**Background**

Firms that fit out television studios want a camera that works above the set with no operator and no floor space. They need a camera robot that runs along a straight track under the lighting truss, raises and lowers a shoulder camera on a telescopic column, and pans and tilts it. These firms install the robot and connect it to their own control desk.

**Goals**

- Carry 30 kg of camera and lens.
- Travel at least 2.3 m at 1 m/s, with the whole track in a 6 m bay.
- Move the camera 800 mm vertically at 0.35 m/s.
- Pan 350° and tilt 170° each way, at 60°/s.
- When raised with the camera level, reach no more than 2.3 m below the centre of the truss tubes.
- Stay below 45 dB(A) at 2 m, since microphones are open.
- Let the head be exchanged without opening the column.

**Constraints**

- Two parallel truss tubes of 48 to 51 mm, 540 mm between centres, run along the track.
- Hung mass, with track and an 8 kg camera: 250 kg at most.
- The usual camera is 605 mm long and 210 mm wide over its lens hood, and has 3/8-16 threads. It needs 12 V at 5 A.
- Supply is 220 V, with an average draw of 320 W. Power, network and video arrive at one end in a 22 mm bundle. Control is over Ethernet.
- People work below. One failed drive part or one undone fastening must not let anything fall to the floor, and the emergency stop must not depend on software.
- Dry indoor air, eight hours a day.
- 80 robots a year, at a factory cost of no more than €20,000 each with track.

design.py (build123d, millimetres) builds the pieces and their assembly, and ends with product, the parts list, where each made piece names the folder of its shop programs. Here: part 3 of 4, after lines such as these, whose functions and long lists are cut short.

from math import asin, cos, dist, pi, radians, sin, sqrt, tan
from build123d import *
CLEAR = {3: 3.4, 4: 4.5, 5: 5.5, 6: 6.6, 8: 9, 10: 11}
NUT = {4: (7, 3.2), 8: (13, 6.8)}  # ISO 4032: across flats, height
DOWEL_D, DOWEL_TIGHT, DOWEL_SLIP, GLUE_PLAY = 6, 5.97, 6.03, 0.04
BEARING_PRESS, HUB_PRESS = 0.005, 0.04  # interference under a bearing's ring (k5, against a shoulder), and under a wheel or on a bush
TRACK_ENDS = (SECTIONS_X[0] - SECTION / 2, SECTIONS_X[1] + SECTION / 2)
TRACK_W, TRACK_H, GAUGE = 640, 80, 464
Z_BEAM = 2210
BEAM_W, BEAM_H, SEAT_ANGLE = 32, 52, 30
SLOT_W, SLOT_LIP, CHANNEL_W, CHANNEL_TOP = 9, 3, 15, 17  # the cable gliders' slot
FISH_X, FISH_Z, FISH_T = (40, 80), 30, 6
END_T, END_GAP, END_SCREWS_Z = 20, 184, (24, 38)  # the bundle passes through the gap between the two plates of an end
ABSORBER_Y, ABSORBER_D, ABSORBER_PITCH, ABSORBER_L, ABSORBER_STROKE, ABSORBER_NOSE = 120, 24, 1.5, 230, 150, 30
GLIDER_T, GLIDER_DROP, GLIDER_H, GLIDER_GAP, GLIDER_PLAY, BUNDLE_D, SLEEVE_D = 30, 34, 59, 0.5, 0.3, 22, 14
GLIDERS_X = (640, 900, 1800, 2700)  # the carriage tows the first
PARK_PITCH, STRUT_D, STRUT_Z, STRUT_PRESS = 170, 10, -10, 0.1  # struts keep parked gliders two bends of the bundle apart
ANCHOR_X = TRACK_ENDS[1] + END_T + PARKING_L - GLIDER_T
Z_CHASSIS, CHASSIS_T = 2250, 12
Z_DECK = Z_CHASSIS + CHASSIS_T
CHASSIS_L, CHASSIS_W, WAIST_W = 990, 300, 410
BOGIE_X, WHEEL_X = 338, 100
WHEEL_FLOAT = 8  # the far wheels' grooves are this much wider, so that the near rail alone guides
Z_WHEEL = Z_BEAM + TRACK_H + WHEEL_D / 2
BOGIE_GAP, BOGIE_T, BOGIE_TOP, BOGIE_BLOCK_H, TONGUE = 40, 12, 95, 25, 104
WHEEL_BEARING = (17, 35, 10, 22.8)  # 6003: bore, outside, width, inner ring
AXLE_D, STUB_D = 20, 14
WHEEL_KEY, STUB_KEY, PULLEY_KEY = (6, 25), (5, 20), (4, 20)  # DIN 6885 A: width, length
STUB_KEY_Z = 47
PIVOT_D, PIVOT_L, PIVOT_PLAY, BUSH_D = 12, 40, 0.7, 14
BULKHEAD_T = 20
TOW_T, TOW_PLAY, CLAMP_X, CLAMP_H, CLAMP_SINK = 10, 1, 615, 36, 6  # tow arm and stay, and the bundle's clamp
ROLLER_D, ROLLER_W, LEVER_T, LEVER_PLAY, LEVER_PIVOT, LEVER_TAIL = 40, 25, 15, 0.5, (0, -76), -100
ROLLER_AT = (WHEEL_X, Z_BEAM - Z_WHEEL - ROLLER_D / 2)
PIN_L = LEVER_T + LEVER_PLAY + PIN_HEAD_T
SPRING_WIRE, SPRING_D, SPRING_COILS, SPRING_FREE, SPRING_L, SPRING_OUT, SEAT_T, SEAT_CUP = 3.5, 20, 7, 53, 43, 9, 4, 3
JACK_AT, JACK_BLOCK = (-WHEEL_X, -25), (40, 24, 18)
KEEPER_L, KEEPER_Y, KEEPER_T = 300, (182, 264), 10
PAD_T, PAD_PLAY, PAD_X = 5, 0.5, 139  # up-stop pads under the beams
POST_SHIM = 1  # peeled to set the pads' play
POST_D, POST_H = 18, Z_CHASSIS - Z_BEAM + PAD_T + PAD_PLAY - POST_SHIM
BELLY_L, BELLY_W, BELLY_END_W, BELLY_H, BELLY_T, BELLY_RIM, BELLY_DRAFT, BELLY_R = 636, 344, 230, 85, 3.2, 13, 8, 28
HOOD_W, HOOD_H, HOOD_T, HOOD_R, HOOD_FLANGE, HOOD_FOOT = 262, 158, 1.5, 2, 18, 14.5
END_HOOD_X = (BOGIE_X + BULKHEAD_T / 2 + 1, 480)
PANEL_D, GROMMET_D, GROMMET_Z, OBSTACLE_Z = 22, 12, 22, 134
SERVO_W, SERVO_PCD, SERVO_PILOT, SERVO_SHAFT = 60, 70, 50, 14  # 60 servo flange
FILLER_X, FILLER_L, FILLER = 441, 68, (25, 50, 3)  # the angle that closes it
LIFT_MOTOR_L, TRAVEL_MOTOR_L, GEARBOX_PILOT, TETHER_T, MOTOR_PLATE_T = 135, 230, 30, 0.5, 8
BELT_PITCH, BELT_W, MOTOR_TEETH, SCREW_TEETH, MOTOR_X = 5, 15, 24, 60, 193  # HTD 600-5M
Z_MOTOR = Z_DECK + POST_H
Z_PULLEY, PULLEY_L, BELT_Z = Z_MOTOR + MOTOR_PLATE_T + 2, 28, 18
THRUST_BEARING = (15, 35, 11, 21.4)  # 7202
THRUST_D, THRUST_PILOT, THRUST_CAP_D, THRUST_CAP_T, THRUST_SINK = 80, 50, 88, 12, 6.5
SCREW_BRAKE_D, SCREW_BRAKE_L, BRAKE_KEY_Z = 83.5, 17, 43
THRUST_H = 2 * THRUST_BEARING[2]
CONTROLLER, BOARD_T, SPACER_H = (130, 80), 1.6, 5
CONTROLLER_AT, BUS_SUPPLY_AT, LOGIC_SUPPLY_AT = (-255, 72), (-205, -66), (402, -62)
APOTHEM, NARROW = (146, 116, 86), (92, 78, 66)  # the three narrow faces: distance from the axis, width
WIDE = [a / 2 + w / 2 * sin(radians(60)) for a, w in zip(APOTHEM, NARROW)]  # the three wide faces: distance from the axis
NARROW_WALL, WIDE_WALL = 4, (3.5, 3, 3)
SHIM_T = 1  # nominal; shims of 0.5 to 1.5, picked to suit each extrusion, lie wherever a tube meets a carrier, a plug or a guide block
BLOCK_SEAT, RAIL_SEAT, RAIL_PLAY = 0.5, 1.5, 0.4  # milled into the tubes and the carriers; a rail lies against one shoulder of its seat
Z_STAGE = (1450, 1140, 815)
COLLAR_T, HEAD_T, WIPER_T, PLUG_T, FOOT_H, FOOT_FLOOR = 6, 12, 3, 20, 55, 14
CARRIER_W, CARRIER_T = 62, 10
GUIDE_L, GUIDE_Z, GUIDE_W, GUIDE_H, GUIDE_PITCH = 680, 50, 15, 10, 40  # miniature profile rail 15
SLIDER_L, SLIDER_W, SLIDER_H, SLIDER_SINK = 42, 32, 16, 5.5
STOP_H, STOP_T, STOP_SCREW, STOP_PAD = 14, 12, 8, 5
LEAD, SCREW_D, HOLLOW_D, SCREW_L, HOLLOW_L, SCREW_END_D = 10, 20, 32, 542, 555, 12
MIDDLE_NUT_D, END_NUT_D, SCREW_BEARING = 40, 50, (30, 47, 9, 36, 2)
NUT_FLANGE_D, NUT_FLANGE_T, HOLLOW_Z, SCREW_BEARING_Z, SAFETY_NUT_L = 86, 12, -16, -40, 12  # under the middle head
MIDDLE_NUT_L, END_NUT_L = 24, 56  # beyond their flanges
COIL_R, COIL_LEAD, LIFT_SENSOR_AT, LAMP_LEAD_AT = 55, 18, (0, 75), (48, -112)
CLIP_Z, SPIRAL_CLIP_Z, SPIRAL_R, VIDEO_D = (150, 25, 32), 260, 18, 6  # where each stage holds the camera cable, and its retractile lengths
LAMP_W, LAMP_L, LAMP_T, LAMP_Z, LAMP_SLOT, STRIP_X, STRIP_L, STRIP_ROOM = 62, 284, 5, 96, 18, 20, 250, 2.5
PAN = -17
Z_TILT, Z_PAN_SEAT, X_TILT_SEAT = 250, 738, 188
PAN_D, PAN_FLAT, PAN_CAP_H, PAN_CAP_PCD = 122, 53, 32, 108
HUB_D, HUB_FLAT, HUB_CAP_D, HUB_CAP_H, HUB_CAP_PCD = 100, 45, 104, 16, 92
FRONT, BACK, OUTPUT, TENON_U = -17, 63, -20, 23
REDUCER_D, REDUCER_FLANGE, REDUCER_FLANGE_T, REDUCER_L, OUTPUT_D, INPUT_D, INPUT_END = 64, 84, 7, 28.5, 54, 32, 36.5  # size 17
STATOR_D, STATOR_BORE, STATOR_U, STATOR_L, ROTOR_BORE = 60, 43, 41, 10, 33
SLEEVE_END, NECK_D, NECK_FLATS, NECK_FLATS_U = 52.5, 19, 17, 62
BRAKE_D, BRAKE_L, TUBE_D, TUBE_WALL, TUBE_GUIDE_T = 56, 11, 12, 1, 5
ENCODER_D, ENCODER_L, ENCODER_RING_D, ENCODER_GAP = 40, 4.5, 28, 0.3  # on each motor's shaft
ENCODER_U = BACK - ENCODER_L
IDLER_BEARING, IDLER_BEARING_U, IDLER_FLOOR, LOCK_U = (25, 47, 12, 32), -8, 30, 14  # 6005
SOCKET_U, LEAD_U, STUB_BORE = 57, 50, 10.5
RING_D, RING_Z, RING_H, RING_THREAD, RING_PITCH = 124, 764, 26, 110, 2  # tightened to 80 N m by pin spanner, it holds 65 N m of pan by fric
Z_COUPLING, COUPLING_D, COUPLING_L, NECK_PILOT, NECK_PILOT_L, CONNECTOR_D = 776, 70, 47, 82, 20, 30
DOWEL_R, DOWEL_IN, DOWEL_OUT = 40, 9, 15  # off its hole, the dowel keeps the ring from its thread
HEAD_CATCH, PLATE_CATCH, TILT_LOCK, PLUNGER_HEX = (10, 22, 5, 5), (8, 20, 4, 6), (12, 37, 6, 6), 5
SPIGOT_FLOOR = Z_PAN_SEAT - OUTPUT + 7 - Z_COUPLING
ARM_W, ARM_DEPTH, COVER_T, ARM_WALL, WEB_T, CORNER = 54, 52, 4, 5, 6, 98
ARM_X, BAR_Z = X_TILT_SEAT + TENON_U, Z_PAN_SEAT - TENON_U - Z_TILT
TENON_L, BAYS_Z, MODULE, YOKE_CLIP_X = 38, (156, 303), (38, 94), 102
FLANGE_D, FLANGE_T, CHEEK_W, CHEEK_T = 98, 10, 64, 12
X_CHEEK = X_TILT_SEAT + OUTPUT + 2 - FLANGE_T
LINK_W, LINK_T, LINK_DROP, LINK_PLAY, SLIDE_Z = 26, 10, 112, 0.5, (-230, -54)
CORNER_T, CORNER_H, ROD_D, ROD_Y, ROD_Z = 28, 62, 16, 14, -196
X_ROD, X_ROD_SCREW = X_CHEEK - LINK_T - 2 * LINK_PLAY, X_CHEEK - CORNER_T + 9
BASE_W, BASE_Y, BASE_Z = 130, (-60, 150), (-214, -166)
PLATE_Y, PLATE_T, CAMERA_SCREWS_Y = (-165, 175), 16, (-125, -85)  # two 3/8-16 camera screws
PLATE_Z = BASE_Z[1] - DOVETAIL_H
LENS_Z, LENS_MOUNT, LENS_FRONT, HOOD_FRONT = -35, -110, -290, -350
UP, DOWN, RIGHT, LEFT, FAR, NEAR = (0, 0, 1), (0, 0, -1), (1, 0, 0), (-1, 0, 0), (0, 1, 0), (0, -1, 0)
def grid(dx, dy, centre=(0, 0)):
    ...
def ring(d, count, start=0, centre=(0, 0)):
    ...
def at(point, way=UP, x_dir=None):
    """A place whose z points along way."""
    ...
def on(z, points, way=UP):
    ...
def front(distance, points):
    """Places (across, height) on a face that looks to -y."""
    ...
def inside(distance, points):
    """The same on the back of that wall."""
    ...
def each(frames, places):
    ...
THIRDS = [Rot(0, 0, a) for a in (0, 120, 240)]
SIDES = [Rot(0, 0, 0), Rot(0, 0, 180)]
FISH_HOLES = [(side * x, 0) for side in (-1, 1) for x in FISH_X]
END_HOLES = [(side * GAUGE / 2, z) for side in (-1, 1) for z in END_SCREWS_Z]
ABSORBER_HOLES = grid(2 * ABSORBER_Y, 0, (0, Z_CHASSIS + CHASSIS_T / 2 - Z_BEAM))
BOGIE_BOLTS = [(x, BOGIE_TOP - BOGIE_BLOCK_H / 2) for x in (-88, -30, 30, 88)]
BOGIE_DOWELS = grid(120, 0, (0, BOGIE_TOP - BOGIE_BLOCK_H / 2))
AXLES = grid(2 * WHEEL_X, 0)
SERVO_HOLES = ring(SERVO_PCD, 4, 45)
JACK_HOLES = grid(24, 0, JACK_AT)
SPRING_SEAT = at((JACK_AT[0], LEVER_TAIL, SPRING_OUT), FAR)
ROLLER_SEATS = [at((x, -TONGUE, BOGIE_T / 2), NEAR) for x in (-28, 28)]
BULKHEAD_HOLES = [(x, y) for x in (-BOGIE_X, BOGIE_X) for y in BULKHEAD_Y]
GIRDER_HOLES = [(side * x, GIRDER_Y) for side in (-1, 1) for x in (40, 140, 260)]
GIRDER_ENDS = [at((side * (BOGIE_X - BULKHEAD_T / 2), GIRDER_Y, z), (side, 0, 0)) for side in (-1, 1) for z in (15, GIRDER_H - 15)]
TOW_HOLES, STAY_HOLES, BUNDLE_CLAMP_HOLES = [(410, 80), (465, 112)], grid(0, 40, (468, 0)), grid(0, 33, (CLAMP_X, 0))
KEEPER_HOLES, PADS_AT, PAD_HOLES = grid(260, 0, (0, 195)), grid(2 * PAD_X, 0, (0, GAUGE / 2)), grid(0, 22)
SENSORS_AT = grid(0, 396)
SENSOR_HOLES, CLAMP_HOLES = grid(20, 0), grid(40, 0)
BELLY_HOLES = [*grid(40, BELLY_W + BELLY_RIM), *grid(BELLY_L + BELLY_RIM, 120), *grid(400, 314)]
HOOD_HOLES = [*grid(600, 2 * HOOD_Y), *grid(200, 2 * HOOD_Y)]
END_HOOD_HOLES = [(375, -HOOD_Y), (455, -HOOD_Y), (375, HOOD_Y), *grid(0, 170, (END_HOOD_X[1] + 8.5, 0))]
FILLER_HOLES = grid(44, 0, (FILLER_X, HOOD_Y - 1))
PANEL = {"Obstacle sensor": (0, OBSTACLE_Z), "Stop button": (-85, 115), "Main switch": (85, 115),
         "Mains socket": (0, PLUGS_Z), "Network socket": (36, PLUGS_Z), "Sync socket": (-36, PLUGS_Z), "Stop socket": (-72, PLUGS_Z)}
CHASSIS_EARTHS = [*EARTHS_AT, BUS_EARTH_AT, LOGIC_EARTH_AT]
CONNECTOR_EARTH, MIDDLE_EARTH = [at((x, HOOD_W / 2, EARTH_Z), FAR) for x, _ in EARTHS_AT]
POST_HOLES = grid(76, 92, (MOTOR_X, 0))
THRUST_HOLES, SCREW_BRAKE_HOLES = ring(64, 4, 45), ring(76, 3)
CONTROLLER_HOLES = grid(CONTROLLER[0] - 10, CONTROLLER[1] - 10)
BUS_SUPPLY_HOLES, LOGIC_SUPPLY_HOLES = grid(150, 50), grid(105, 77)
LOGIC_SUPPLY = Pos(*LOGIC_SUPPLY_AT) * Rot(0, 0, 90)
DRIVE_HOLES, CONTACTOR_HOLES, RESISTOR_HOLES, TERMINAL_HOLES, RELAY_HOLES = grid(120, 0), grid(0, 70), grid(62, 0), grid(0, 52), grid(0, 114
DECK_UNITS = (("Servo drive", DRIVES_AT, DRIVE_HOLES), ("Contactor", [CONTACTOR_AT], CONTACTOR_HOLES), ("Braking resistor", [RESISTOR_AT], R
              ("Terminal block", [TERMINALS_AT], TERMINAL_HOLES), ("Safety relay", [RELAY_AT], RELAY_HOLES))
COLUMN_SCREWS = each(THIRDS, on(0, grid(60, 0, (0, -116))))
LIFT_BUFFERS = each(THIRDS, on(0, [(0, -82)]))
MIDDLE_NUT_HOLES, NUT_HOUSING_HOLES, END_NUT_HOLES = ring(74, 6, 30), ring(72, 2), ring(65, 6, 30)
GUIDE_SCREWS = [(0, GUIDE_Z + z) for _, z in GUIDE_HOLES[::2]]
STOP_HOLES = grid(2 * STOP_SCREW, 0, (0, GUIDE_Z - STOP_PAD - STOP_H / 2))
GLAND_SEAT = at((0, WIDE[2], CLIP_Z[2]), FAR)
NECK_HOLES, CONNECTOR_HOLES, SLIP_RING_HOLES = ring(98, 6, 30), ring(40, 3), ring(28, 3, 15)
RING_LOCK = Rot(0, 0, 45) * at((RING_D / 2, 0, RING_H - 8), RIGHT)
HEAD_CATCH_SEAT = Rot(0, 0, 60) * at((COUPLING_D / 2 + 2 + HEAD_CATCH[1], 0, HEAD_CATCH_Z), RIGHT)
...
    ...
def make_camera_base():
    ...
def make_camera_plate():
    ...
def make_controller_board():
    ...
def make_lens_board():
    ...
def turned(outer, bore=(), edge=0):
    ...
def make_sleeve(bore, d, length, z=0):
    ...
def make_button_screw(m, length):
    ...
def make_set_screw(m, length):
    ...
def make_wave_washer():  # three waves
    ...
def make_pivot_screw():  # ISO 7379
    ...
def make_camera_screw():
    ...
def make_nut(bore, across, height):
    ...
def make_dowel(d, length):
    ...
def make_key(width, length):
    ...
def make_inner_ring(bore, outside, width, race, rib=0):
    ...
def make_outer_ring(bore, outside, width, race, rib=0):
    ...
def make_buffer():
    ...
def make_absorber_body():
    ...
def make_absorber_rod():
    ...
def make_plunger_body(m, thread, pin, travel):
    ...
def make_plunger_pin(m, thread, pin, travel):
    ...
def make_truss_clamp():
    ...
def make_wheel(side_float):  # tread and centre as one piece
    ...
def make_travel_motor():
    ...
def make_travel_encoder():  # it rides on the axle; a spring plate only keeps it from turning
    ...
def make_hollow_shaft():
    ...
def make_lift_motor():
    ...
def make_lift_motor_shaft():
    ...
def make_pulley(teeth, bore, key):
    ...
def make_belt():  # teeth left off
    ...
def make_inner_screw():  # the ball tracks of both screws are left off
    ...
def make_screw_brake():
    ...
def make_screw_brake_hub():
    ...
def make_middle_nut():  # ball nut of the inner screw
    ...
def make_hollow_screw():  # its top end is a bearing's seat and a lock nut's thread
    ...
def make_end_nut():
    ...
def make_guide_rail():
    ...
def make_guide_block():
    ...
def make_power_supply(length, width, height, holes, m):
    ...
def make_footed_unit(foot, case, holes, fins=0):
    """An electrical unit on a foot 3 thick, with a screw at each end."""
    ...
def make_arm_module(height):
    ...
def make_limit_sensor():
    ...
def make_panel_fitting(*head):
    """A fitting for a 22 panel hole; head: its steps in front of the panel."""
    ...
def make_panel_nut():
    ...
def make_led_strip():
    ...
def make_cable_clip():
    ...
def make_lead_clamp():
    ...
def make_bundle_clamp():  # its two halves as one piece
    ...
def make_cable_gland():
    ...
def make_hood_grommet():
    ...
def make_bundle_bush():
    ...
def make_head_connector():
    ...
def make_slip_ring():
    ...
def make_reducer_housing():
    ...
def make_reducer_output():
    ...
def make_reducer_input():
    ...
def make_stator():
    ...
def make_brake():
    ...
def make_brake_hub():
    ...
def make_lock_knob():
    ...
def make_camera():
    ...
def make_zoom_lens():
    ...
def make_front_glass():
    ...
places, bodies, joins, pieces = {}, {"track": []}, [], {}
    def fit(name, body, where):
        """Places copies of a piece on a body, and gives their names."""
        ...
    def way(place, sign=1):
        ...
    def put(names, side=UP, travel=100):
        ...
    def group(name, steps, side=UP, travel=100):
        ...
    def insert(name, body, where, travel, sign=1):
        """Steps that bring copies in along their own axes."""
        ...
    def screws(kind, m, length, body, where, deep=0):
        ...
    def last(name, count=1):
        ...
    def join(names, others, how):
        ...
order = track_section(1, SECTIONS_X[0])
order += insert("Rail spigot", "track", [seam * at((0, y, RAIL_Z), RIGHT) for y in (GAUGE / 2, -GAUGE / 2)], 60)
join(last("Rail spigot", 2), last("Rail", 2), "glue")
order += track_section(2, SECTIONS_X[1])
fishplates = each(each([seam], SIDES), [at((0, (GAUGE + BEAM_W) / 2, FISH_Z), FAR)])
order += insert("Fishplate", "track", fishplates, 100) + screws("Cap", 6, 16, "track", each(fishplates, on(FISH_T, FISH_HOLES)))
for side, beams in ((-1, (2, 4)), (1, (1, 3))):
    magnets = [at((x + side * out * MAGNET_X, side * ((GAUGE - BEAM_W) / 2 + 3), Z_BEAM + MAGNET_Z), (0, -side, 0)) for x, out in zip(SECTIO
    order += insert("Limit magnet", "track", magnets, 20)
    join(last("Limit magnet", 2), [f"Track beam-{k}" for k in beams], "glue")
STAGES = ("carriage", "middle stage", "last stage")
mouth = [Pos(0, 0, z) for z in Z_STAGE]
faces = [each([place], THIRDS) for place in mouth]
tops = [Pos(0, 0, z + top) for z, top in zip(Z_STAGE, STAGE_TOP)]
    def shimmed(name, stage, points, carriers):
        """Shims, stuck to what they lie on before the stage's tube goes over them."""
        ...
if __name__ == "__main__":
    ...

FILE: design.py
    def guides(stage, carrier):
        """Three rails on their carriers, whose blocks are then screwed to the next stage from inside."""
        body, steps, face, seat = STAGES[stage], [], carrier_face(stage), carrier_face(stage) + RAIL_SEAT
        for outer, inner in zip(faces[stage], faces[stage + 1]):
            guide = put(fit(carrier, body, [outer]))
            unit = fit("Guide rail", body, [outer * Pos(0, -seat, GUIDE_Z)]) + fit("Guide block", STAGES[stage + 1], [inner * Pos(0, -seat, z) for z in sliders_z(stage + 1)])
            stop = outer * inside(face, [(0, STOP_HOLES[0][1])])[0]
            guide += put(unit, way(stop), 30) + screws("Cap", 3, 12, body, each([outer], inside(seat - GUIDE_H + 4.5, GUIDE_SCREWS)))
            between = Z_STAGE[stage] + GUIDE_SCREWS[0][1] + GUIDE_PITCH - Z_STAGE[stage + 1]
            guide[-1]["aside"] = {block: [0, 0, (between - z) % (2 * GUIDE_PITCH)] for block, z in zip(unit[1:], sliders_z(stage + 1))}
            guide += insert("Stage stop", body, [stop], 30) + screws("Countersunk", 4, 20, body, each([outer], inside(face - STOP_T, STOP_HOLES)))
            guide += put(fit("Stop pad", body, [outer * Pos(0, STOP_T / 2 - face, GUIDE_Z - STOP_PAD)]), way(stop), 30)
            join(last("Stop pad"), last("Stage stop"), "glue")
            steps += insert("Block shim", STAGES[stage + 1], each([inner], front(APOTHEM[stage + 1] - BLOCK_SEAT, [(0, z) for z in sliders_z(stage + 1)])), 30)
            steps += group(last("Guide rail")[0].lower(), guide, way(stop, -1), 60)
        grip = NARROW_WALL + (SHIM_T + CARRIER_T - SLIDER_SINK) * (stage == 0)
        return steps + screws("Cap", 3, int(grip - BLOCK_SEAT + SHIM_T) + 4, STAGES[stage + 1], each(faces[stage + 1], inside(APOTHEM[stage + 1] - grip, slider_screws(stage + 1))))

    def skin(stage, name):
        body, holes, carriers = STAGES[stage], mouth_screws(stage) + top_screws(stage) * (stage == 0), last(f"{name} rail carrier", 3)
        steps = shimmed("Tube shim", stage, holes, carriers)
        if stage:
            steps += shimmed("Block shim", stage, [(0, z) for z in sliders_z(stage)], carriers)
        steps += put(fit(f"{name} tube", body, [mouth[stage]]), UP, 1250) + screws("Button", 6, 14, body, each(faces[stage], front(APOTHEM[stage], holes)))
        wiped = put(fit(f"{name} collar", body, [mouth[stage]])) + put(fit(f"{name} wiper", body, [mouth[stage] * Pos(0, 0, COLLAR_T)]))
        join(last(f"{name} wiper"), last(f"{name} collar"), "glue")
        return steps + screws("Countersunk", 5, 16, body, each(faces[stage], on(0, carrier_ends(stage), DOWN))), group(f"{name.lower()} mouth", wiped, UP, 950)

    coupling = Pos(0, 0, Z_COUPLING)
    foot = put(fit("Column foot", "last stage", [mouth[2]])) + put(fit("Column neck", "last stage", [coupling]), DOWN)
    foot += screws("Cap", 6, 25, "last stage", each([mouth[2]], on(FOOT_FLOOR, NECK_HOLES)))
    foot += put(fit("Head connector", "last stage", [mouth[2] * Pos(0, 0, NECK_PILOT_L)])) + screws("Cap", 3, 8, "last stage", each([mouth[2]], on(NECK_PILOT_L + 3, CONNECTOR_HOLES)))
    foot += shimmed("Tube shim", 2, mouth_screws(2), last("Column foot") * 3)
    end_nut = put(fit("Last head", "last stage", [tops[2] * Pos(0, 0, -PLUG_T)])) + shimmed("Tube shim", 2, top_screws(2), last("Last head") * 3)
    end_nut += put(fit("End nut", "last stage", [tops[2]]) + fit("End safety nut", "last stage", [tops[2]]))  # on its transport sleeve, which the hollow screw pushes out
    end_nut += screws("Cap", 6, 25, "last stage", each([tops[2]], on(NUT_FLANGE_T, END_NUT_HOLES)))
    column = put(fit("Last tube", "last stage", [mouth[2]])) + group("end nut", end_nut)
    lower_guides = guides(1, "Middle rail carrier")
    tube, wiped_collar = skin(1, "Middle")
    column += wiped_collar + screws("Button", 6, 14, "last stage", each(faces[2], front(APOTHEM[2], top_screws(2)))) + lower_guides + tube
    upper_guides = guides(0, "Top rail carrier")
    tube, wiped_collar = skin(0, "Top")
    column += wiped_collar + upper_guides
    # The screws go in once the driver has finished across the column
    deck, hung = Pos(0, 0, Z_DECK), tops[1] * Pos(0, 0, SCREW_BEARING_Z)
    spindles = put(fit("Hollow screw", "hollow screw", [tops[1] * Pos(0, 0, HOLLOW_Z)])) + put(fit("Nut housing", "middle stage", [tops[1]]))
    spindles += put(fit("Screw bearing outer ring", "middle stage", [hung]) + fit("Screw bearing inner ring", "hollow screw", [hung]))
    spindles += put(fit("Hollow screw lock nut", "hollow screw", [hung * Pos(0, 0, SCREW_BEARING[2])]))
    spindles += put(fit("Inner screw", "inner screw", [deck]) + fit("Middle nut", "middle stage", [tops[1]]) + fit("Middle safety nut", "middle stage", [tops[1]]), UP, 300)
    spindles += screws("Countersunk", 4, 20, "middle stage", each([tops[1]], on(0, NUT_HOUSING_HOLES)))
    column += group("lift screws", spindles, UP, 950) + group("foot", foot, DOWN) + screws("Button", 6, 14, "last stage", each(faces[2], front(APOTHEM[2], mouth_screws(2))))
    column += put(fit("Middle head", "middle stage", [tops[1]]), UP, 450) + screws("Cap", 6, 35, "middle stage", each([tops[1]], on(HEAD_T, MIDDLE_NUT_HOLES)))
    column += screws("Countersunk", 5, 25, "middle stage", each(each([tops[1]], THIRDS), on(HEAD_T, carrier_ends(1))))
    column += put(fit("Buffer", "middle stage", each([tops[1] * Pos(0, 0, HEAD_T)], LIFT_BUFFERS)), UP, 450) + tube
    column += put(fit("Column flange", "carriage", [tops[0]]), UP, 150)
    column += screws("Countersunk", 5, 25, "carriage", each(each([tops[0]], THIRDS), on(HEAD_T, carrier_ends(0))))
    column += put(fit("Lift limit sensor", "carriage", [tops[0] * Pos(*LIFT_SENSOR_AT, 0)]), UP, 150)

    # ---- Chassis and lift drive
    under = Pos(0, 0, Z_CHASSIS)
    chassis = put(fit("Chassis plate", "carriage", [under]))
    chassis += put(fit("Bus supply", "carriage", on(Z_DECK, [BUS_SUPPLY_AT]))) + screws("Countersunk", 4, 16, "carriage", each(on(Z_CHASSIS, [BUS_SUPPLY_AT]), on(0, BUS_SUPPLY_HOLES, DOWN)))
    chassis += put(fit("Logic supply", "carriage", [deck * LOGIC_SUPPLY])) + screws("Cap", 3, 16, "carriage", each([under * LOGIC_SUPPLY], on(0, LOGIC_SUPPLY_HOLES, DOWN)))
    carriage = column + group("chassis", chassis, UP, 150) + screws("Cap", 8, 25, "carriage", each([deck], COLUMN_SCREWS))
    carriage += put(fit("Thrust housing", "carriage", [deck]), UP, 150)
    for z in (0, THRUST_BEARING[2]):
        carriage += put(fit("Thrust bearing outer ring", "carriage", [deck * Pos(0, 0, z)]) + fit("Thrust bearing inner ring", "inner screw", [deck * Pos(0, 0, z)]))
    carriage += put(fit("Screw lock nut", "inner screw", [deck * Pos(0, 0, THRUST_H)])) + put(fit("Thrust cap", "carriage", [deck * Pos(0, 0, THRUST_H)]))
    brake = deck * Pos(0, 0, THRUST_H + THRUST_CAP_T)  # on the screw itself, so that the column holds with the belt off or broken
    carriage += screws("Cap", 6, 35, "carriage", each([brake], on(-THRUST_SINK, THRUST_HOLES)))
    carriage += [{"put": fit("Pulley key", "inner screw", [deck * Pos(SCREW_END_D / 2, 0, BRAKE_KEY_Z)]), "path": [[4, 0, 0], [0, 0, 80]]}]
    carriage += put(fit("Screw brake", "carriage", [brake]) + fit("Screw brake hub", "inner screw", [brake])) + screws("Cap", 4, 25, "carriage", each([brake], on(SCREW_BRAKE_L, SCREW_BRAKE_HOLES)))
    motor = Pos(MOTOR_X, 0, Z_MOTOR)
    lift_drive = put(fit("Motor plate", "carriage", [motor])) + put(fit("Lift motor", "carriage", [motor]) + fit("Lift motor shaft", "lift rotor", [motor]), DOWN)
    lift_drive += screws("Cap", 5, 16, "carriage", each([motor], on(-8, SERVO_HOLES, DOWN)))
    carriage += put(fit("Post", "carriage", on(Z_DECK, POST_HOLES))) + group("lift drive", lift_drive, UP, 200)
    carriage += put(fit("Washer", "carriage", on(Z_MOTOR + MOTOR_PLATE_T, POST_HOLES))) + screws("Cap", 6, 65, "carriage", on(Z_MOTOR + MOTOR_PLATE_T + 1.6, POST_HOLES))
    for name, key, body, x, bore in (("Screw pulley", "Pulley key", "inner screw", 0, SCREW_END_D), ("Motor pulley", "Stub key", "lift rotor", MOTOR_X, SERVO_SHAFT)):
        carriage += put(fit(key, body, [Pos(x + bore / 2, 0, Z_PULLEY + 12)]), RIGHT, 20) + put(fit(name, body, [Pos(x, 0, Z_PULLEY)]))
        carriage += screws("Set", 5, 8, body, [at((x, bore / 2 + 8, Z_PULLEY + 4), FAR)])
    carriage += [{"put": fit("Belt", "carriage", [Pos(0, 0, Z_PULLEY + BELT_Z)]), "in_place": "wound"}]  # an endless belt, laid on with the motor slid in

    # ---- Electrics
    for name, centres, holes in DECK_UNITS:
        carriage += put(fit(name, "carriage", on(Z_DECK, centres))) + screws("Button", 4, 10, "carriage", each(on(Z_DECK + 3, centres), on(0, holes)))

    def earthed(seats):
        return insert("Toothed washer", "carriage", seats, 20) + insert("Earth terminal", "carriage", each(seats, [Pos(0, 0, 0.5)]), 20)

    def earth_stud(outside):
        seat = outside * at((0, 0, -HOOD_T), DOWN)
        return screws("Button", 4, 8, "carriage", [outside]) + earthed([seat]) + insert("Earth nut", "carriage", [seat * Pos(0, 0, 1.5)], 20)

    carriage += earthed(on(Z_DECK, CHASSIS_EARTHS)) + screws("Button", 4, 10, "carriage", on(Z_DECK + 1.5, CHASSIS_EARTHS))

    def board(name, body, seat, holes):
        steps = insert("Board spacer", body, each([seat], on(0, holes)), 40) + insert(name, body, [seat * Pos(0, 0, SPACER_H)], 100)
        return steps + screws("Cap", 3, 12, body, each([seat], on(SPACER_H + BOARD_T, holes)))

    carriage += board("Controller board", "carriage", deck * Pos(*CONTROLLER_AT), CONTROLLER_HOLES)
    sensors = on(Z_CHASSIS, SENSORS_AT, DOWN)
    carriage += insert("Travel limit sensor", "carriage", sensors, 30) + screws("Cap", 3, 20, "carriage", each(sensors, on(10, SENSOR_HOLES)))
    carriage += put(fit("Bulkhead", "carriage", [at((x, 0, Z_DECK), RIGHT) for x in (-BOGIE_X, BOGIE_X)])) + screws("Cap", 8, 25, "carriage", on(Z_CHASSIS, BULKHEAD_HOLES, DOWN))
    carriage += put(fit("Chassis girder", "carriage", each([deck], SIDES)), UP, 250) + screws("Countersunk", 5, 25, "carriage", each(SIDES, on(Z_CHASSIS, GIRDER_HOLES, DOWN)))
    carriage += screws("Cap", 6, 30, "carriage", each(each(each([deck], SIDES), GIRDER_ENDS), [Pos(0, 0, BULKHEAD_T)]))

    def pressure_unit(face):
        """Lever, roller, spring and jack screw on the inner face of a bogie's plate."""
        axle, pivot, seat = face * at((*ROLLER_AT, 0), DOWN), face * at((*LEVER_PIVOT, PIN_L), DOWN), face * SPRING_SEAT
        roller, cup = axle * Pos(0, 0, PIN_L), seat * at((0, 0, SPRING_L + 2 * SEAT_T), DOWN)
        lever = put(fit("Pressure lever", "pressure lever", [face])) + insert("Lever pin", "pressure lever", [axle], 30)
        lever += put(fit("Roller sleeve", "pressure lever", [roller]) + fit("Pressure roller", "pressure roller", [roller]), way(axle), 40)
        lever += screws("Cap", 10, 60, "pressure lever", [roller * Pos(0, 0, ROLLER_W + 1)])
        lever += insert("Spring seat", "pressure lever", [seat], 60) + screws("Cap", 4, 16, "pressure lever", [seat * Pos(0, 0, SEAT_T + 5)])
        steps = group("lever", lever, way(face), 80) + insert("Lever pin", "carriage", [pivot], 30, -1) + screws("Cap", 10, 30, "carriage", [face * Pos(*LEVER_PIVOT, PIN_L)])
        spring = put(fit("Pressure spring", "carriage", [seat * Pos(0, 0, SEAT_T)])) + put(fit("Spring seat", "carriage", [cup]))
        steps += [{"group": "spring", "steps": spring}, {"put": ["@spring"], "path": [[0, 0, 6], [40 * v for v in way(face)]]}]
        steps += insert("Jack block", "carriage", [face], 30) + screws("Cap", 6, 25, "carriage", each([face], on(JACK_BLOCK[2], JACK_HOLES)))
        steps += put(fit("Jack nut", "carriage", [seat * Pos(0, 0, JACK_AT[1] + JACK_BLOCK[1] / 2 - LEVER_TAIL)]), UP, 150)
        return steps + screws("Set", 8, 50, "carriage", [seat * Pos(0, 0, SPRING_L + 2 * SEAT_T - SEAT_CUP + 50)])

    wheels = []
    for number, bogie in enumerate(each(SIDES, [Pos(x, GAUGE / 2, Z_WHEEL) for x in (-BOGIE_X, BOGIE_X)]), 1):
        inward, outward = bogie * at((0, 0, 0), NEAR), bogie * at((0, BOGIE_GAP / 2, 0), FAR, LEFT)
        plate, out = inward * Pos(0, 0, BOGIE_GAP / 2), way(outward)
        unit = {2: "Travel encoder", 4: "Travel motor"}.get(number)
        names = [f"wheel {2 * number - 1}", f"wheel {2 * number}"]
        tread = "Float wheel" if number < 3 else "Wheel"
        steps = put(fit("Inner bogie plate", "carriage", [plate]))
        for body, hub in zip(names, each([inward], on(0, AXLES))):
            keyed = unit and body == names[1]
            shaft = fit("Drive axle" if keyed else "Idle axle", body, [hub])
            wheel = put(shaft) + put(fit("Wheel key", body, [hub * Pos(AXLE_D / 2, 0)]), hub.x_axis.direction, 20) + insert(tread, body, [hub], 100)
            join(last(tread), shaft, "press")
            for z, sign in ((BOGIE_GAP / 2 - 0.2, 1), (0.2 - BOGIE_GAP / 2 - WHEEL_BEARING[2], -1)):
                wheel += put(fit("Wheel bearing outer ring", "carriage", [hub * Pos(0, 0, z)]) + fit("Wheel bearing inner ring", body, [hub * Pos(0, 0, z)]), way(hub, sign), 60)
                join(last("Wheel bearing inner ring"), shaft, "press")
            if keyed:
                wheel += put(fit("Stub key", body, [hub * Pos(STUB_D / 2, 0, STUB_KEY_Z)]), hub.x_axis.direction, 80)
            steps += group(body, wheel, out)
            wheels.append((body, hub, last(tread)[0], "Rail-1" if number < 3 else "Rail-2"))
        steps += put(fit("Bogie block", "carriage", [inward]), out) + insert("Bogie dowel", "carriage", each([outward], on(-50, BOGIE_DOWELS)), 80)
        join(last("Bogie dowel", 2), last("Bogie block"), "press")
        steps += insert("Outer bogie plate", "carriage", [outward], 40) + screws("Cap", 6, 65, "carriage", each([outward], on(BOGIE_T, BOGIE_BOLTS)))
        rollers = each([plate], ROLLER_SEATS)
        steps += insert("Washer", "carriage", rollers, 20) + insert("Side roller", "carriage", each(rollers, [Pos(0, 0, 1.6)]), 20)
        steps += screws("Cap", 6, 20, "carriage", each(rollers, [Pos(0, 0, 7.6)]))
        if unit:
            seat, (flange, length) = [plate * Pos(WHEEL_X, 0, BOGIE_T)], (12, 20) if unit == "Travel motor" else (TETHER_T, 12)
            steps += put(fit(unit, "carriage", seat) + fit(f"{unit} shaft", names[1], seat), way(plate)) + screws("Cap", 5, length, "carriage", each(seat, on(flange, SERVO_HOLES)))
        if unit == "Travel motor":
            steps += pressure_unit(plate * Pos(0, 0, BOGIE_T))
        crown = bogie * Pos(0, 0, BOGIE_TOP + PIVOT_L - PIVOT_PLAY)
        carriage += insert("Pivot bush", "carriage", [bogie * at((0, 0, BOGIE_TOP + 1), DOWN), crown * Pos(0, 0, -1)], 20)
        join(last("Pivot bush", 2), ["Bulkhead-1" if bogie.position.X < 0 else "Bulkhead-2"], "press")
        carriage += group(f"bogie {number}", steps, out, 300) + put(fit("Wave washer", "carriage", [crown])) + put(fit("Pivot screw", "carriage", [crown * Pos(0, 0, PIVOT_PLAY)]))

    # ---- Covers
    carriage += put(fit("Hood filler", "carriage", [deck * SIDES[1]]), LEFT) + screws("Button", 4, 10, "carriage", each([deck * SIDES[1]], on(FILLER[2], FILLER_HOLES)))
    for name, fittings, side in (("Connector hood", PANEL, deck), ("Motor hood", ["Obstacle sensor"], deck * SIDES[1])):
        steps = put(fit(name, "carriage", [side]))
        if side is deck:
            steps += insert("Hood grommet", "carriage", [at((BOGIE_X + WHEEL_X, HOOD_W / 2, Z_WHEEL), FAR)], 10) + earth_stud(deck * CONNECTOR_EARTH)
        for fitting in fittings:
            seat = side * at((END_HOOD_X[1], *PANEL[fitting]), RIGHT)
            steps += insert(fitting, "carriage", [seat], 40) + insert("Panel nut", "carriage", [seat * Pos(0, 0, -HOOD_T)], 140, -1)
        carriage += group(name.lower(), steps, UP, 250) + screws("Button", 4, 10, "carriage", each([side], on(HOOD_T, END_HOOD_HOLES)))
    hood = put(fit("Middle hood", "carriage", [deck])) + insert("Hood grommet", "carriage", each(each([deck], SIDES), front(HOOD_W / 2, [(0, GROMMET_Z)])), 10) + earth_stud(deck * MIDDLE_EARTH)
    carriage += group("middle hood", hood, UP, 250) + screws("Button", 4, 10, "carriage", on(Z_DECK + HOOD_T, HOOD_HOLES))
    for name, side in (("Left belly cover", -1), ("Right belly cover", 1)):
        carriage += [{"put": fit(name, "carriage", [under * Rot(0, 180, 0)]), "path": [[0, 0, -120], [side * 550, 0, 0]]}]
    carriage += screws("Button", 4, 10, "carriage", on(Z_CHASSIS - BELLY_T, BELLY_HOLES, DOWN))
    keepers = each([under * Pos(0, 0, -POST_SHIM - POST_H - KEEPER_T)], SIDES)
    carriage += put(fit("Post shim", "carriage", each(keepers, on(KEEPER_T + POST_H, KEEPER_HOLES))), DOWN) + put(fit("Post", "carriage", each(keepers, on(KEEPER_T, KEEPER_HOLES))), DOWN)
    for keeper in keepers:
        pads = each([keeper], on(KEEPER_T, PADS_AT))
        steps = put(fit("Keeper plate", "carriage", [keeper])) + put(fit("Keeper pad", "carriage", pads)) + screws("Countersunk", 4, 12, "carriage", each(pads, on(PAD_T, PAD_HOLES)))
        carriage += group(last("Keeper plate")[0].lower(), steps, DOWN)
    carriage += screws("Cap", 6, 65, "carriage", each(keepers, on(0, KEEPER_HOLES, DOWN)))
    lamp = mouth[0] * front(APOTHEM[0], [(0, LAMP_Z)])[0]
    carriage += insert("LED strip", "carriage", each([lamp], on(0, grid(2 * STRIP_X, 0, (0, LAMP_L / 2 - 3)))), 30) + insert("Lamp lens", "carriage", [lamp], 30)
    join(last("LED strip", 2) + last("Lamp lens"), ["Top tube-1"], "glue")
    for stage, name, z in ((0, "Top", CLIP_Z[0]), (0, "Top", SPIRAL_CLIP_Z), (1, "Middle", CLIP_Z[1])):
        carriage += insert("Cable clip", STAGES[stage], [mouth[stage] * at((0, WIDE[stage], z), FAR, UP)], 30)
        join(last("Cable clip"), last(f"{name} tube"), "glue")
    carriage += insert("Cable gland", "last stage", [mouth[2] * GLAND_SEAT], 30)
    clamp = under * at((CHASSIS_L / 2, 0, CHASSIS_T / 2), RIGHT)
    carriage += insert("Lead clamp", "carriage", [clamp], 30) + screws("Button", 4, 10, "carriage", each([clamp], on(2, CLAMP_HOLES)))
    carriage += put(fit("Bundle stay", "carriage", [under * Pos(0, 0, -TOW_T)]), DOWN) + screws("Cap", 6, 20, "carriage", on(Z_CHASSIS - TOW_T, STAY_HOLES, DOWN))
    carriage += put(fit("Post", "carriage", on(Z_CHASSIS, BUNDLE_CLAMP_HOLES))) + put(fit("Bundle clamp", "carriage", [under * Pos(0, 0, POST_H)]))
    carriage += screws("Cap", 6, 85, "carriage", on(Z_CHASSIS + POST_H + CLAMP_H - CLAMP_SINK, BUNDLE_CLAMP_HOLES))

    # ---- The carriage rolls on from the track's end
    order += group("carriage and column", carriage, LEFT, 1750)
    for k, end in enumerate((at((TRACK_ENDS[0], 0, Z_BEAM), LEFT, NEAR), at((TRACK_ENDS[1], 0, Z_BEAM), RIGHT))):
        order += put(fit("End plate", "track", [end * Pos(0, 0, END_T / 2) * Rot(0, a, 0) for a in (0, 180)]), way(end), 40)
        order += screws("Cap", 6, 30, "track", each([end], on(END_T, END_HOLES)))
        for n, seat in enumerate(each([end], on(0, ABSORBER_HOLES, DOWN)), 2 * k + 1):
            order += put(fit("Shock absorber", "track", [seat]) + fit("Absorber rod", f"absorber {n}", [seat]), way(seat), ABSORBER_L + 10)
            order += insert("Absorber nut", "track", [seat * at((0, 0, -END_T), DOWN)], ABSORBER_L)
    order += put(fit("Parking beam", "track", [Pos(TRACK_ENDS[1] + END_T, GAUGE / 2, Z_BEAM)]), RIGHT, 40)
    fishplates = [at((TRACK_ENDS[1], (GAUGE + BEAM_W) / 2, Z_BEAM + FISH_Z), FAR)]
    order += insert("Fishplate", "track", fishplates, 100) + screws("Cap", 6, 16, "track", each(fishplates, on(FISH_T, FISH_HOLES)))
    gliders = [f"glider {k + 1}" for k in range(len(GLIDERS_X))]
    for body, x in zip(gliders, GLIDERS_X):
        place = at((x, GAUGE / 2, Z_BEAM), RIGHT)
        steps = put(fit("Cable glider", body, [place])) + insert("Bundle bush", body, [place * Pos(0, -GLIDER_DROP)], 50)
        if x != GLIDERS_X[0]:
            steps += insert("Glider strut", body, [place * Pos(0, STRUT_Z)], 30)
            join(last("Glider strut"), last("Cable glider"), "press")
        order += group(body, steps, RIGHT, ANCHOR_X - x + 80)
    order += put(fit("Post", "carriage", on(Z_CHASSIS - POST_H, TOW_HOLES)), DOWN) + put(fit("Tow arm", "carriage", [under * Pos(0, 0, -POST_H - TOW_T)]), NEAR, 60)
    order += screws("Cap", 6, 65, "carriage", on(Z_CHASSIS - POST_H - TOW_T, TOW_HOLES, DOWN))
    anchor = put(fit("Cable anchor", "track", [at((ANCHOR_X, GAUGE / 2, Z_BEAM), RIGHT)]))
    anchor += screws("Set", 5, 25, "track", [at((ANCHOR_X, GAUGE / 2, Z_BEAM + CHANNEL_TOP - 25), DOWN)])
    order += group("anchor", anchor, RIGHT) + insert("Bundle bush", "track", [at((ANCHOR_X, GAUGE / 2, Z_BEAM - GLIDER_DROP), RIGHT)], 50)

    # ---- Head
    head = Rot(0, 0, PAN) * Pos(0, 0, Z_TILT)
    halves = each([head], SIDES)
    pan = Rot(0, 0, PAN) * at((0, 0, Z_PAN_SEAT), DOWN)
    pan_output = at((0, 0, Z_PAN_SEAT), DOWN)
    tilt, idler = each(halves, [at((X_TILT_SEAT, 0, 0), RIGHT, UP)])

    def drive(name, seat, output, output_body, rotor):
        case = fit(name, "yoke", [seat])
        steps = put(case) + insert("Motor stator", "yoke", [seat], 100, -1)
        join(last("Motor stator"), case, "glue")
        gear = put(fit("Reducer housing", "yoke", [seat]) + fit("Reducer output", output_body, [output]) + fit("Reducer input", rotor, [seat]))
        gear += insert("Rotor sleeve", rotor, [seat], 30) + screws("Cap", 3, 20, rotor, each([seat], on(SLEEVE_END, INPUT_HOLES))) + insert("Motor rotor", rotor, [seat], 50)
        join(last("Motor rotor"), last("Rotor sleeve"), "glue")
        gear += insert("Encoder ring", rotor, [seat], 30)
        join(last("Encoder ring"), last("Rotor sleeve"), "glue")
        steps += group(f"{rotor} and reducer", gear, way(seat, -1)) + screws("Cap", 3, 14, "yoke", each([seat], on(-REDUCER_FLANGE_T, REDUCER_HOLES, DOWN)))
        steps += insert("Motor encoder", "yoke", [seat], 30)
        join(last("Motor encoder"), case, "glue")
        steps += put(fit("Brake", "yoke", [seat * Pos(0, 0, BACK)]) + fit("Brake hub", rotor, [seat * Pos(0, 0, BACK)]), way(seat), 30)
        return steps + screws("Cap", 3, 12, "yoke", each([seat], on(BACK + BRAKE_L - 3.5, BRAKE_HOLES)))

    def close(seat, name, pcd, flat, sides):
        seats = each(each([seat], sides), [arm_seat(flat)])
        steps = insert(name, "yoke", [seat * Pos(0, 0, BACK)], 50) + screws("Cap", 3, 20, "yoke", each([seat], on(BACK + 13, ring(pcd, 4, 45))))
        return steps + insert("Arm tenon", "yoke", seats, 40) + screws("Cap", 5, 45, "yoke", each(seats, on(TENON_L, TENON_BOLTS)))

    def plunger(name, pin, body, seat):
        return put(fit(name, body, [seat]) + fit(pin, body, [seat]), way(seat), 50)

    def cheek(seat, half):
        flange, plane = seat * Pos(0, 0, X_CHEEK - X_TILT_SEAT), half * at((X_CHEEK, 0, 0), RIGHT)
        steps = insert("Tilt flange", "cradle", [flange], 30, -1) + screws("Cap", 3, 10, "cradle", each([flange], on(3.2, OUTPUT_HOLES, DOWN)))
        steps += insert("Cradle link", "cradle", [plane * Pos(0, 0, -LINK_T)], 30, -1) + screws("Cap", 6, 20, "cradle", each([plane], on(-LINK_T, LINK_HOLES, DOWN)))
        steps += put(fit("Cradle cheek", "cradle", [plane]), DOWN) + screws("Cap", 6, 16, "cradle", each([plane], on(CHEEK_T - 6, CHEEK_SCREWS)))
        steps += insert("Corner block", "cradle", [plane], 30, -1) + insert("Washer", "cradle", each([plane], on(CHEEK_T, CORNER_HOLES)), 20)
        return steps + screws("Cap", 6, 25, "cradle", each([plane], on(CHEEK_T + 1.6, CORNER_HOLES)))

    pan_unit = drive("Pan housing", pan, pan_output, "last stage", "pan rotor")
    spigot = put(fit("Head spigot", "last stage", [coupling])) + put(fit("Cable tube", "last stage", [pan_output]), DOWN)
    spigot += put(fit("Head dowel", "last stage", [coupling * Pos(0, DOWEL_R, -DOWEL_IN)])) + put(fit("Lock ring", "last stage", [Pos(0, 0, RING_Z)]), DOWN, 160)
    joins += [["Cable tube-1", "Head spigot-1", "glue"], ["Head dowel-1", "Head spigot-1", "press"]]
    pan_unit += group("spigot", spigot, UP, 120) + screws("Cap", 3, 12, "last stage", each([pan_output], on(OUTPUT - 7, OUTPUT_HOLES, DOWN)))
    pan_unit += screws("Set", 6, 20, "yoke", each(each([pan], CATCH_SCREWS), [Pos(0, 0, -1)]))
    slip = coupling * Pos(0, 0, SPIGOT_FLOOR)  # its plug enters the head connector once pilot and dowel have lined it up; its rotor is turned by its leads
    pan_unit += put(fit("Slip ring", "last stage", [slip]) + fit("Slip ring rotor", "yoke", [slip])) + screws("Cap", 3, 8, "last stage", each([slip], on(2.5, SLIP_RING_HOLES)))
    steady = [pan * Pos(0, 0, BACK + BRAKE_L)]
    pan_unit += insert("Tube guide", "yoke", steady, 30) + screws("Cap", 3, 10, "yoke", each(steady, on(TUBE_GUIDE_T, TUBE_GUIDE_HOLES)))
    pan_unit += close(pan, "Pan cap", PAN_CAP_PCD, PAN_FLAT, SIDES)
    pan_unit += insert("Cable gland", "yoke", [pan * Pos(0, 0, BACK) * CAP_GLAND], 30)

    tilt_unit = drive("Tilt housing", tilt, tilt, "cradle", "tilt rotor") + close(tilt, "Hub cap", HUB_CAP_PCD, HUB_FLAT, SIDES[:1]) + cheek(tilt, halves[0])
    bearing = [idler * Pos(0, 0, IDLER_BEARING_U)]
    stub = put(fit("Stub shaft", "cradle", [idler])) + put(fit("Idler bearing outer ring", "yoke", bearing) + fit("Idler bearing inner ring", "cradle", bearing), way(idler))
    joins += [["Idler bearing inner ring-1", "Stub shaft-1", "press"]]  # its outer ring floats
    idler_unit = put(fit("Idler housing", "yoke", [idler])) + group("stub shaft", stub, way(idler, -1))
    idler_unit += close(idler, "Hub cap", HUB_CAP_PCD, HUB_FLAT, SIDES[:1]) + cheek(idler, halves[1])
    idler_unit += plunger("Tilt lock", "Lock knob", "yoke", idler * at((-HUB_D / 2, 0, LOCK_U), LEFT))
    idler_unit += insert("Accessory knob", "cradle", [halves[1] * at((X_CHEEK, 0, 0), RIGHT) * CHEEK_FOOT], 20)
    idler_unit += insert("Tally socket", "yoke", [idler * at((HUB_D / 2, 0, SOCKET_U), RIGHT)], 50) + insert("Cable gland", "yoke", [idler * IDLER_GLAND], 30)

    yoke = group("tilt drive", tilt_unit) + insert("Cradle rod", "cradle", [head * at((0, y, ROD_Z), LEFT) for y in (-ROD_Y, ROD_Y)], 60)
    yoke += group("idler", idler_unit, way(idler), 60)
    yoke += screws("Button", 5, 12, "cradle", each(halves, front(ROD_Y + ROD_D / 2 + 12, grid(2 * X_ROD_SCREW, 0, (0, ROD_Z)))))
    yoke += group("camera base", put(fit("Camera base", "cradle", [head])) + plunger("Plate catch", "Plate catch pin", "cradle", head * PLATE_CATCH_SEAT))
    yoke += put(fit("Rod clamp", "cradle", each([head], on(0, ROD_LOCKS))), DOWN) + screws("Cap", 6, 30, "cradle", each([head], on(BASE_Z[0], ROD_LOCKS, DOWN)))
    arms = each(halves, [at((0, 0, 0), NEAR)])
    yoke += insert("Yoke arm", "yoke", arms, 100) + group("pan drive", pan_unit, way(arms[0]), 150) + screws("Countersunk", 5, 16, "yoke", each(arms, ARM_SCREWS))
    bays = [head * at((x, WEB_T / 2, z), FAR) for x in (ARM_X, -ARM_X) for z in BAYS_Z]
    yoke += insert("Head drive", "yoke", bays[:2], 50) + insert("Camera supply", "yoke", bays[2:3], 50) + screws("Cap", 3, 12, "yoke", each(bays[:3], on(6, MODULE_HOLES)))
    yoke += board("Lens board", "yoke", bays[3], MODULE_HOLES)
    for z, side in ((ARM_DEPTH / 2, UP), (-ARM_DEPTH / 2 - COVER_T, DOWN)):
        yoke += insert("Yoke cover", "yoke", each(arms, [Pos(0, 0, z)]), 60, side[2])
        yoke += screws("Button", 5, 12, "yoke", each(arms, on(side[2] * (ARM_DEPTH / 2 + COVER_T), COVER_HOLES, side)))
    yoke += insert("Cable clip", "yoke", [head * at((-YOKE_CLIP_X, ARM_DEPTH / 2 + COVER_T, BAR_Z), FAR, UP)], 30)
    join(last("Cable clip"), ["Yoke cover-2"], "glue")
    order += plunger("Head catch", "Head catch pin", "last stage", coupling * HEAD_CATCH_SEAT) + group("head", yoke, DOWN, 60)
    order[-1]["aside"] = {"Head catch pin-1": [HEAD_CATCH[3] * v for v in way(HEAD_CATCH_SEAT)]}
    order += insert("Ring lock screw", "last stage", [Pos(0, 0, RING_Z) * RING_LOCK * Pos(0, 0, -1)], 10)

    lens = head * at((0, LENS_MOUNT, LENS_Z), NEAR)
    camera = put(fit("Camera plate", "cradle", [head])) + screws("Cap", 5, 12, "cradle", each([head], on(PLATE_Z, PLATE_STOP, DOWN))) + put(fit("Camera", "cradle", [head]))
    camera += insert("Camera screw", "cradle", each([head], on(PLATE_Z + 8, [(0, y) for y in CAMERA_SCREWS_Y], DOWN)), 30)
    camera += put(fit("Zoom lens", "cradle", [lens]) + fit("Front glass", "cradle", [lens * Pos(0, 0, LENS_MOUNT - LENS_FRONT + 4)]), way(lens))
    join(["Zoom lens-1"], ["Camera-1"], "press")  # a B4 bayonet with a locking ring
    order += group("camera", camera, way(lens), 420)
    order[-1]["aside"] = {"Plate catch pin-1": [PLATE_CATCH[3] * v for v in way(head * PLATE_CATCH_SEAT)]}
    order += screws("Set", 6, 20, "cradle", each([head], on(PLATE_Z - 20, PLATE_LOCKS, DOWN)))

    def copies(name, piece):
        return [place * piece for place in places[name]]

    assembly = Compound(children=[
        *copies("Cross bar", make_cross_bar()),  # Cross bar
        *copies("Track beam", make_track_beam()),  # Track beam
        *copies("Rail", make_rail()),  # Rail
        *copies("Hanger plate", make_hanger_plate()),  # Hanger plate
        *copies("Hanger block", make_hanger_block()),  # Hanger block
        *copies("Truss clamp", make_truss_clamp()),  # Truss clamp
        *copies("Clamp washer", make_sleeve(10.5, 20, 2)),  # Clamp washer
        *copies("Rail spigot", make_rail_spigot()),  # Rail spigot
        *copies("Fishplate", make_fishplate()),  # Fishplate
        *copies("Limit magnet", make_dowel(10, 3)),  # Limit magnet
        *copies("Column foot", make_column_foot()),  # Column foot
        *copies("Column neck", make_column_neck()),  # Column neck
        *copies("Head connector", make_head_connector()),  # Head connector
        *copies("Last tube", make_last_tube()),  # Last tube
        *copies("Last head", make_last_head()),  # Last head
        *copies("Middle tube", make_middle_tube()),  # Middle tube
        *copies("Middle collar", make_middle_collar()),  # Middle collar
        *copies("Middle wiper", make_middle_wiper()),  # Middle wiper
        *copies("Middle rail carrier", make_middle_rail_carrier()),  # Middle rail carrier
        *copies("Guide rail", make_guide_rail()),  # Guide rail
        *copies("Guide block", make_guide_block()),  # Guide block
        *copies("Stage stop", make_stage_stop()),  # Stage stop
        *copies("Stop pad", make_stop_pad()),  # Stop pad
        *copies("Block shim", make_block_shim()),  # Block shim
        *copies("Tube shim", make_sleeve(CLEAR[6], POST_D, SHIM_T)),  # Tube shim
        *copies("Inner screw", make_inner_screw()),  # Inner screw
        *copies("Middle nut", make_middle_nut()),  # Middle nut
        *copies("Hollow screw", make_hollow_screw()),  # Hollow screw
        *copies("End nut", make_end_nut()),  # End nut
        *copies("Middle safety nut", make_sleeve(SCREW_D + 0.1, MIDDLE_NUT_D, SAFETY_NUT_L, MIDDLE_NUT_L)),  # Middle safety nut
        *copies("End safety nut", make_sleeve(HOLLOW_D + 0.1, END_NUT_D, SAFETY_NUT_L, -END_NUT_L - SAFETY_NUT_L)),  # End safety nut
        *copies("Nut housing", make_nut_housing()),  # Nut housing
        *copies("Hollow screw lock nut", turned([(35, 0, 1), (40, 1, 10)], [(SCREW_BEARING[0], 0, 10)])),  # Hollow screw lock nut
        *copies("Screw bearing outer ring", make_outer_ring(*SCREW_BEARING)),  # Screw bearing outer ring
        *copies("Screw bearing inner ring", make_inner_ring(*SCREW_BEARING)),  # Screw bearing inner ring
        *copies("Top tube", make_top_tube()),  # Top tube
        *copies("Top collar", make_top_collar()),  # Top collar
        *copies("Top wiper", make_top_wiper()),  # Top wiper
        *copies("Top rail carrier", make_top_rail_carrier()),  # Top rail carrier
        *copies("Middle head", make_middle_head()),  # Middle head
        *copies("Buffer", make_buffer()),  # Buffer
        *copies("Column flange", make_column_flange()),  # Column flange
        *copies("Lift limit sensor", turned([(12, 0, 50)])),  # Lift limit sensor
        *copies("Chassis plate", make_chassis_plate()),  # Chassis plate
        *copies("Bus supply", make_power_supply(240, 115, 41, BUS_SUPPLY_HOLES, 4)),  # Bus supply
        *copies("Logic supply", make_power_supply(129, 97, 30, LOGIC_SUPPLY_HOLES, 3)),  # Logic supply
        *copies("Thrust housing", make_thrust_housing()),  # Thrust housing
        *copies("Thrust bearing outer ring", make_outer_ring(*THRUST_BEARING)),  # Thrust bearing outer ring
        *copies("Thrust bearing inner ring", make_inner_ring(*THRUST_BEARING)),  # Thrust bearing inner ring
        *copies("Screw lock nut", turned([(21, 0, 1), (26, 1, 8)], [(15, 0, 8)])),  # Screw lock nut
        *copies("Thrust cap", make_thrust_cap()),  # Thrust cap
        *copies("Pulley key", make_key(*PULLEY_KEY)),  # Pulley key
        *copies("Screw brake", make_screw_brake()),  # Screw brake
        *copies("Screw brake hub", make_screw_brake_hub()),  # Screw brake hub
        *copies("Motor plate", make_motor_plate()),  # Motor plate
        *copies("Lift motor", make_lift_motor()),  # Lift motor
        *copies("Lift motor shaft", make_lift_motor_shaft()),  # Lift motor shaft
        *copies("Post", make_post()),  # Post
        *copies("Washer", make_sleeve(6.4, 12, 1.6)),  # Washer
        *copies("Screw pulley", make_pulley(SCREW_TEETH, SCREW_END_D, PULLEY_KEY)),  # Screw pulley
        *copies("Stub key", make_key(*STUB_KEY)),  # Stub key
        *copies("Motor pulley", make_pulley(MOTOR_TEETH, SERVO_SHAFT, STUB_KEY)),  # Motor pulley
        *copies("Belt", make_belt()),  # Belt

        *copies("Servo drive", make_footed_unit((132, 60), (108, 60, 34), DRIVE_HOLES, 7)),  # Servo drive
        *copies("Contactor", make_footed_unit((40, 82), (40, 56, 58), CONTACTOR_HOLES)),  # Contactor
        *copies("Braking resistor", make_footed_unit((72, 22), (50, 18, 16), RESISTOR_HOLES, 2)),  # Braking resistor
        *copies("Terminal block", make_footed_unit((24, 62), (24, 42, 24), TERMINAL_HOLES)),  # Terminal block
        *copies("Safety relay", make_footed_unit((100, 126), (100, 100, 23), RELAY_HOLES)),  # Safety relay
        *copies("Toothed washer", make_sleeve(4.3, 9, 0.5)),  # Toothed washer
        *copies("Earth terminal", make_sleeve(4.3, 10, 1)),  # Earth terminal
        *copies("Board spacer", make_sleeve(3.2, 6, SPACER_H)),  # Board spacer
        *copies("Controller board", make_controller_board()),  # Controller board
        *copies("Travel limit sensor", make_limit_sensor()),  # Travel limit sensor
        *copies("Bulkhead", make_bulkhead()),  # Bulkhead
        *copies("Chassis girder", make_chassis_girder()),  # Chassis girder
        *copies("Inner bogie plate", make_inner_bogie_plate()),  # Inner bogie plate
        *copies("Idle axle", make_idle_axle()),  # Idle axle
        *copies("Wheel key", make_key(*WHEEL_KEY)),  # Wheel key
        *copies("Wheel", make_wheel(0)),  # Wheel
        *copies("Float wheel", make_wheel(WHEEL_FLOAT)),  # Float wheel
        *copies("Wheel bearing outer ring", make_outer_ring(*WHEEL_BEARING)),  # Wheel bearing outer ring
        *copies("Wheel bearing inner ring", make_inner_ring(*WHEEL_BEARING)),  # Wheel bearing inner ring
        *copies("Bogie block", make_bogie_block()),  # Bogie block
        *copies("Bogie dowel", make_dowel(DOWEL_D, 60)),  # Bogie dowel
        *copies("Outer bogie plate", make_outer_bogie_plate()),  # Outer bogie plate
        *copies("Side roller", make_sleeve(6, 19, 6)),  # Side roller
        *copies("Pivot bush", turned([(BUSH_D + HUB_PRESS, -11, 0), (22, 0, 1)], [(PIVOT_D + 0.02, -11, 1)])),  # Pivot bush
        *copies("Wave washer", make_wave_washer()),  # Wave washer
        *copies("Pivot screw", make_pivot_screw()),  # Pivot screw
        *copies("Travel encoder", make_travel_encoder()),  # Travel encoder
        *copies("Travel encoder shaft", make_hollow_shaft()),  # Travel encoder shaft
        *copies("Drive axle", make_drive_axle()),  # Drive axle
        *copies("Travel motor", make_travel_motor()),  # Travel motor
        *copies("Travel motor shaft", make_hollow_shaft()),  # Travel motor shaft
        *copies("Pressure lever", make_pressure_lever()),  # Pressure lever
        *copies("Lever pin", make_lever_pin()),  # Lever pin
        *copies("Roller sleeve", make_sleeve(10, 17, ROLLER_W + 1)),  # Roller sleeve
        *copies("Pressure roller", make_sleeve(17.06, ROLLER_D, ROLLER_W, 0.5)),  # Pressure roller
        *copies("Spring seat", make_spring_seat()),  # Spring seat
        *copies("Pressure spring", make_pressure_spring()),  # Pressure spring
        *copies("Jack block", make_jack_block()),  # Jack block
        *copies("Jack nut", make_nut(8, *NUT[8])),  # Jack nut
        *copies("Hood filler", make_hood_filler()),  # Hood filler
        *copies("Connector hood", make_connector_hood()),  # Connector hood
        *copies("Hood grommet", make_hood_grommet()),  # Hood grommet
        *copies("Earth nut", make_nut(4, *NUT[4])),  # Earth nut
        *copies("Obstacle sensor", make_panel_fitting((28, 0, 10))),  # Obstacle sensor
        *copies("Panel nut", make_panel_nut()),  # Panel nut
        *copies("Stop button", make_panel_fitting((30, 0, 12), (40, 12, 26))),  # Stop button
        *copies("Main switch", make_panel_fitting((29, 0, 8), (20, 8, 22))),  # Main switch
        *copies("Mains socket", make_panel_fitting((30, 0, 3), (26, 3, 36))),  # Mains socket
        *copies("Network socket", make_panel_fitting((28, 0, 3), (20, 3, 36))),  # Network socket
        *copies("Sync socket", make_panel_fitting((28, 0, 3), (14, 3, 36))),  # Sync socket
        *copies("Stop socket", make_panel_fitting((28, 0, 3), (16, 3, 36))),  # Stop socket
        *copies("Motor hood", make_motor_hood()),  # Motor hood
        *copies("Middle hood", make_middle_hood()),  # Middle hood
        *copies("Left belly cover", make_left_belly_cover()),  # Left belly cover
        *copies("Right belly cover", make_right_belly_cover()),  # Right belly cover
        *copies("Post shim", make_sleeve(CLEAR[6], POST_D, POST_SHIM)),  # Post shim
        *copies("Keeper plate", make_keeper_plate()),  # Keeper plate
        *copies("Keeper pad", make_keeper_pad()),  # Keeper pad
        *copies("LED strip", make_led_strip()),  # LED strip
        *copies("Lamp lens", make_lamp_lens()),  # Lamp lens
        *copies("Cable clip", make_cable_clip()),  # Cable clip
        *copies("Cable gland", make_cable_gland()),  # Cable gland
        *copies("Lead clamp", make_lead_clamp()),  # Lead clamp
        *copies("Bundle stay", make_bundle_stay()),  # Bundle stay
        *copies("Bundle clamp", make_bundle_clamp()),  # Bundle clamp
        *copies("Tow arm", make_tow_arm()),  # Tow arm
        *copies("Cable glider", make_cable_glider()),  # Cable glider
        *copies("Glider strut", make_glider_strut()),  # Glider strut
        *copies("Bundle bush", make_bundle_bush()),  # Bundle bush
        *copies("Cable anchor", make_cable_anchor()),  # Cable anchor
        *copies("End plate", make_end_plate()),  # End plate
        *copies("Shock absorber", make_absorber_body()),  # Shock absorber
        *copies("Absorber rod", make_absorber_rod()),  # Absorber rod
        *copies("Absorber nut", make_nut(ABSORBER_D, 32, 8)),  # Absorber nut
        *copies("Parking beam", make_parking_beam()),  # Parking beam
        *copies("Pan housing", make_pan_housing()),  # Pan housing
        *copies("Motor stator", make_stator()),  # Motor stator
        *copies("Reducer housing", make_reducer_housing()),  # Reducer housing
        *copies("Reducer output", make_reducer_output()),  # Reducer output
        *copies("Reducer input", make_reducer_input()),  # Reducer input
        *copies("Rotor sleeve", make_rotor_sleeve()),  # Rotor sleeve
        *copies("Motor rotor", make_sleeve(ROTOR_BORE, STATOR_BORE - 1.2, STATOR_L + 4, STATOR_U - 2)),  # Motor rotor
        *copies("Brake", make_brake()),  # Brake
        *copies("Brake hub", make_brake_hub()),  # Brake hub
        *copies("Head spigot", make_head_spigot()),  # Head spigot
        *copies("Cable tube", make_cable_tube()),  # Cable tube
        *copies("Tube guide", make_tube_guide()),  # Tube guide
        *copies("Head dowel", make_dowel(DOWEL_D, DOWEL_IN + DOWEL_OUT)),  # Head dowel
        *copies("Lock ring", make_lock_ring()),  # Lock ring
        *copies("Head catch", make_plunger_body(*HEAD_CATCH)),  # Head catch
        *copies("Head catch pin", make_plunger_pin(*HEAD_CATCH)),  # Head catch pin
        *copies("Slip ring", make_slip_ring()),  # Slip ring
        *copies("Slip ring rotor", turned([(9, -9, 19.9)])),  # Slip ring rotor
        *copies("Motor encoder", make_sleeve(ENCODER_RING_D + 2 * ENCODER_GAP, ENCODER_D, ENCODER_L - 0.2, ENCODER_U)),  # Motor encoder
        *copies("Encoder ring", make_sleeve(NECK_D, ENCODER_RING_D, NECK_FLATS_U - ENCODER_U, ENCODER_U)),  # Encoder ring
        *copies("Pan cap", make_pan_cap()),  # Pan cap
        *copies("Arm tenon", make_arm_tenon()),  # Arm tenon
        *copies("Tilt housing", make_tilt_housing()),  # Tilt housing
        *copies("Hub cap", make_hub_cap()),  # Hub cap
        *copies("Tilt flange", make_tilt_flange()),  # Tilt flange
        *copies("Cradle link", make_cradle_link()),  # Cradle link
        *copies("Cradle cheek", make_cradle_cheek()),  # Cradle cheek
        *copies("Corner block", make_corner_block()),  # Corner block
        *copies("Stub shaft", make_stub_shaft()),  # Stub shaft
        *copies("Idler bearing outer ring", make_outer_ring(*IDLER_BEARING)),  # Idler bearing outer ring
        *copies("Idler bearing inner ring", make_inner_ring(*IDLER_BEARING)),  # Idler bearing inner ring
        *copies("Idler housing", make_idler_housing()),  # Idler housing
        *copies("Lock knob", make_lock_knob()),  # Lock knob
        *copies("Tilt lock", make_plunger_body(*TILT_LOCK)),  # Tilt lock
        *copies("Accessory knob", turned([(6, -10, 0), (11, 0, 6), (16, 6, 20)], edge=0.4)),  # Accessory knob
        *copies("Tally socket", turned([(6, -6, 0), (11, 0, 22), (8, 22, 36)], edge=0.4)),  # Tally socket
        *copies("Cradle rod", make_cradle_rod()),  # Cradle rod
        *copies("Camera base", make_camera_base()),  # Camera base
        *copies("Rod clamp", make_rod_clamp()),  # Rod clamp
        *copies("Plate catch", make_plunger_body(*PLATE_CATCH)),  # Plate catch
        *copies("Plate catch pin", make_plunger_pin(*PLATE_CATCH)),  # Plate catch pin
        *copies("Yoke arm", make_yoke_arm()),  # Yoke arm
        *copies("Head drive", make_arm_module(19)),  # Head drive
        *copies("Camera supply", make_arm_module(13)),  # Camera supply
        *copies("Lens board", make_lens_board()),  # Lens board
        *copies("Yoke cover", make_yoke_cover()),  # Yoke cover
        *copies("Ring lock screw", make_set_screw(5, 6)),  # Ring lock screw
        *copies("Camera plate", make_camera_plate()),  # Camera plate
        *copies("Camera", make_camera()),  # Camera
        *copies("Camera screw", make_camera_screw()),  # Camera screw
        *copies("Zoom lens", make_zoom_lens()),  # Zoom lens
        *copies("Front glass", make_front_glass()),  # Front glass
        *copies("Button screw M4x8", make_button_screw(4, 8)),  # Button screw M4x8
        *copies("Button screw M4x10", make_button_screw(4, 10)),  # Button screw M4x10
        *copies("Button screw M5x12", make_button_screw(5, 12)),  # Button screw M5x12
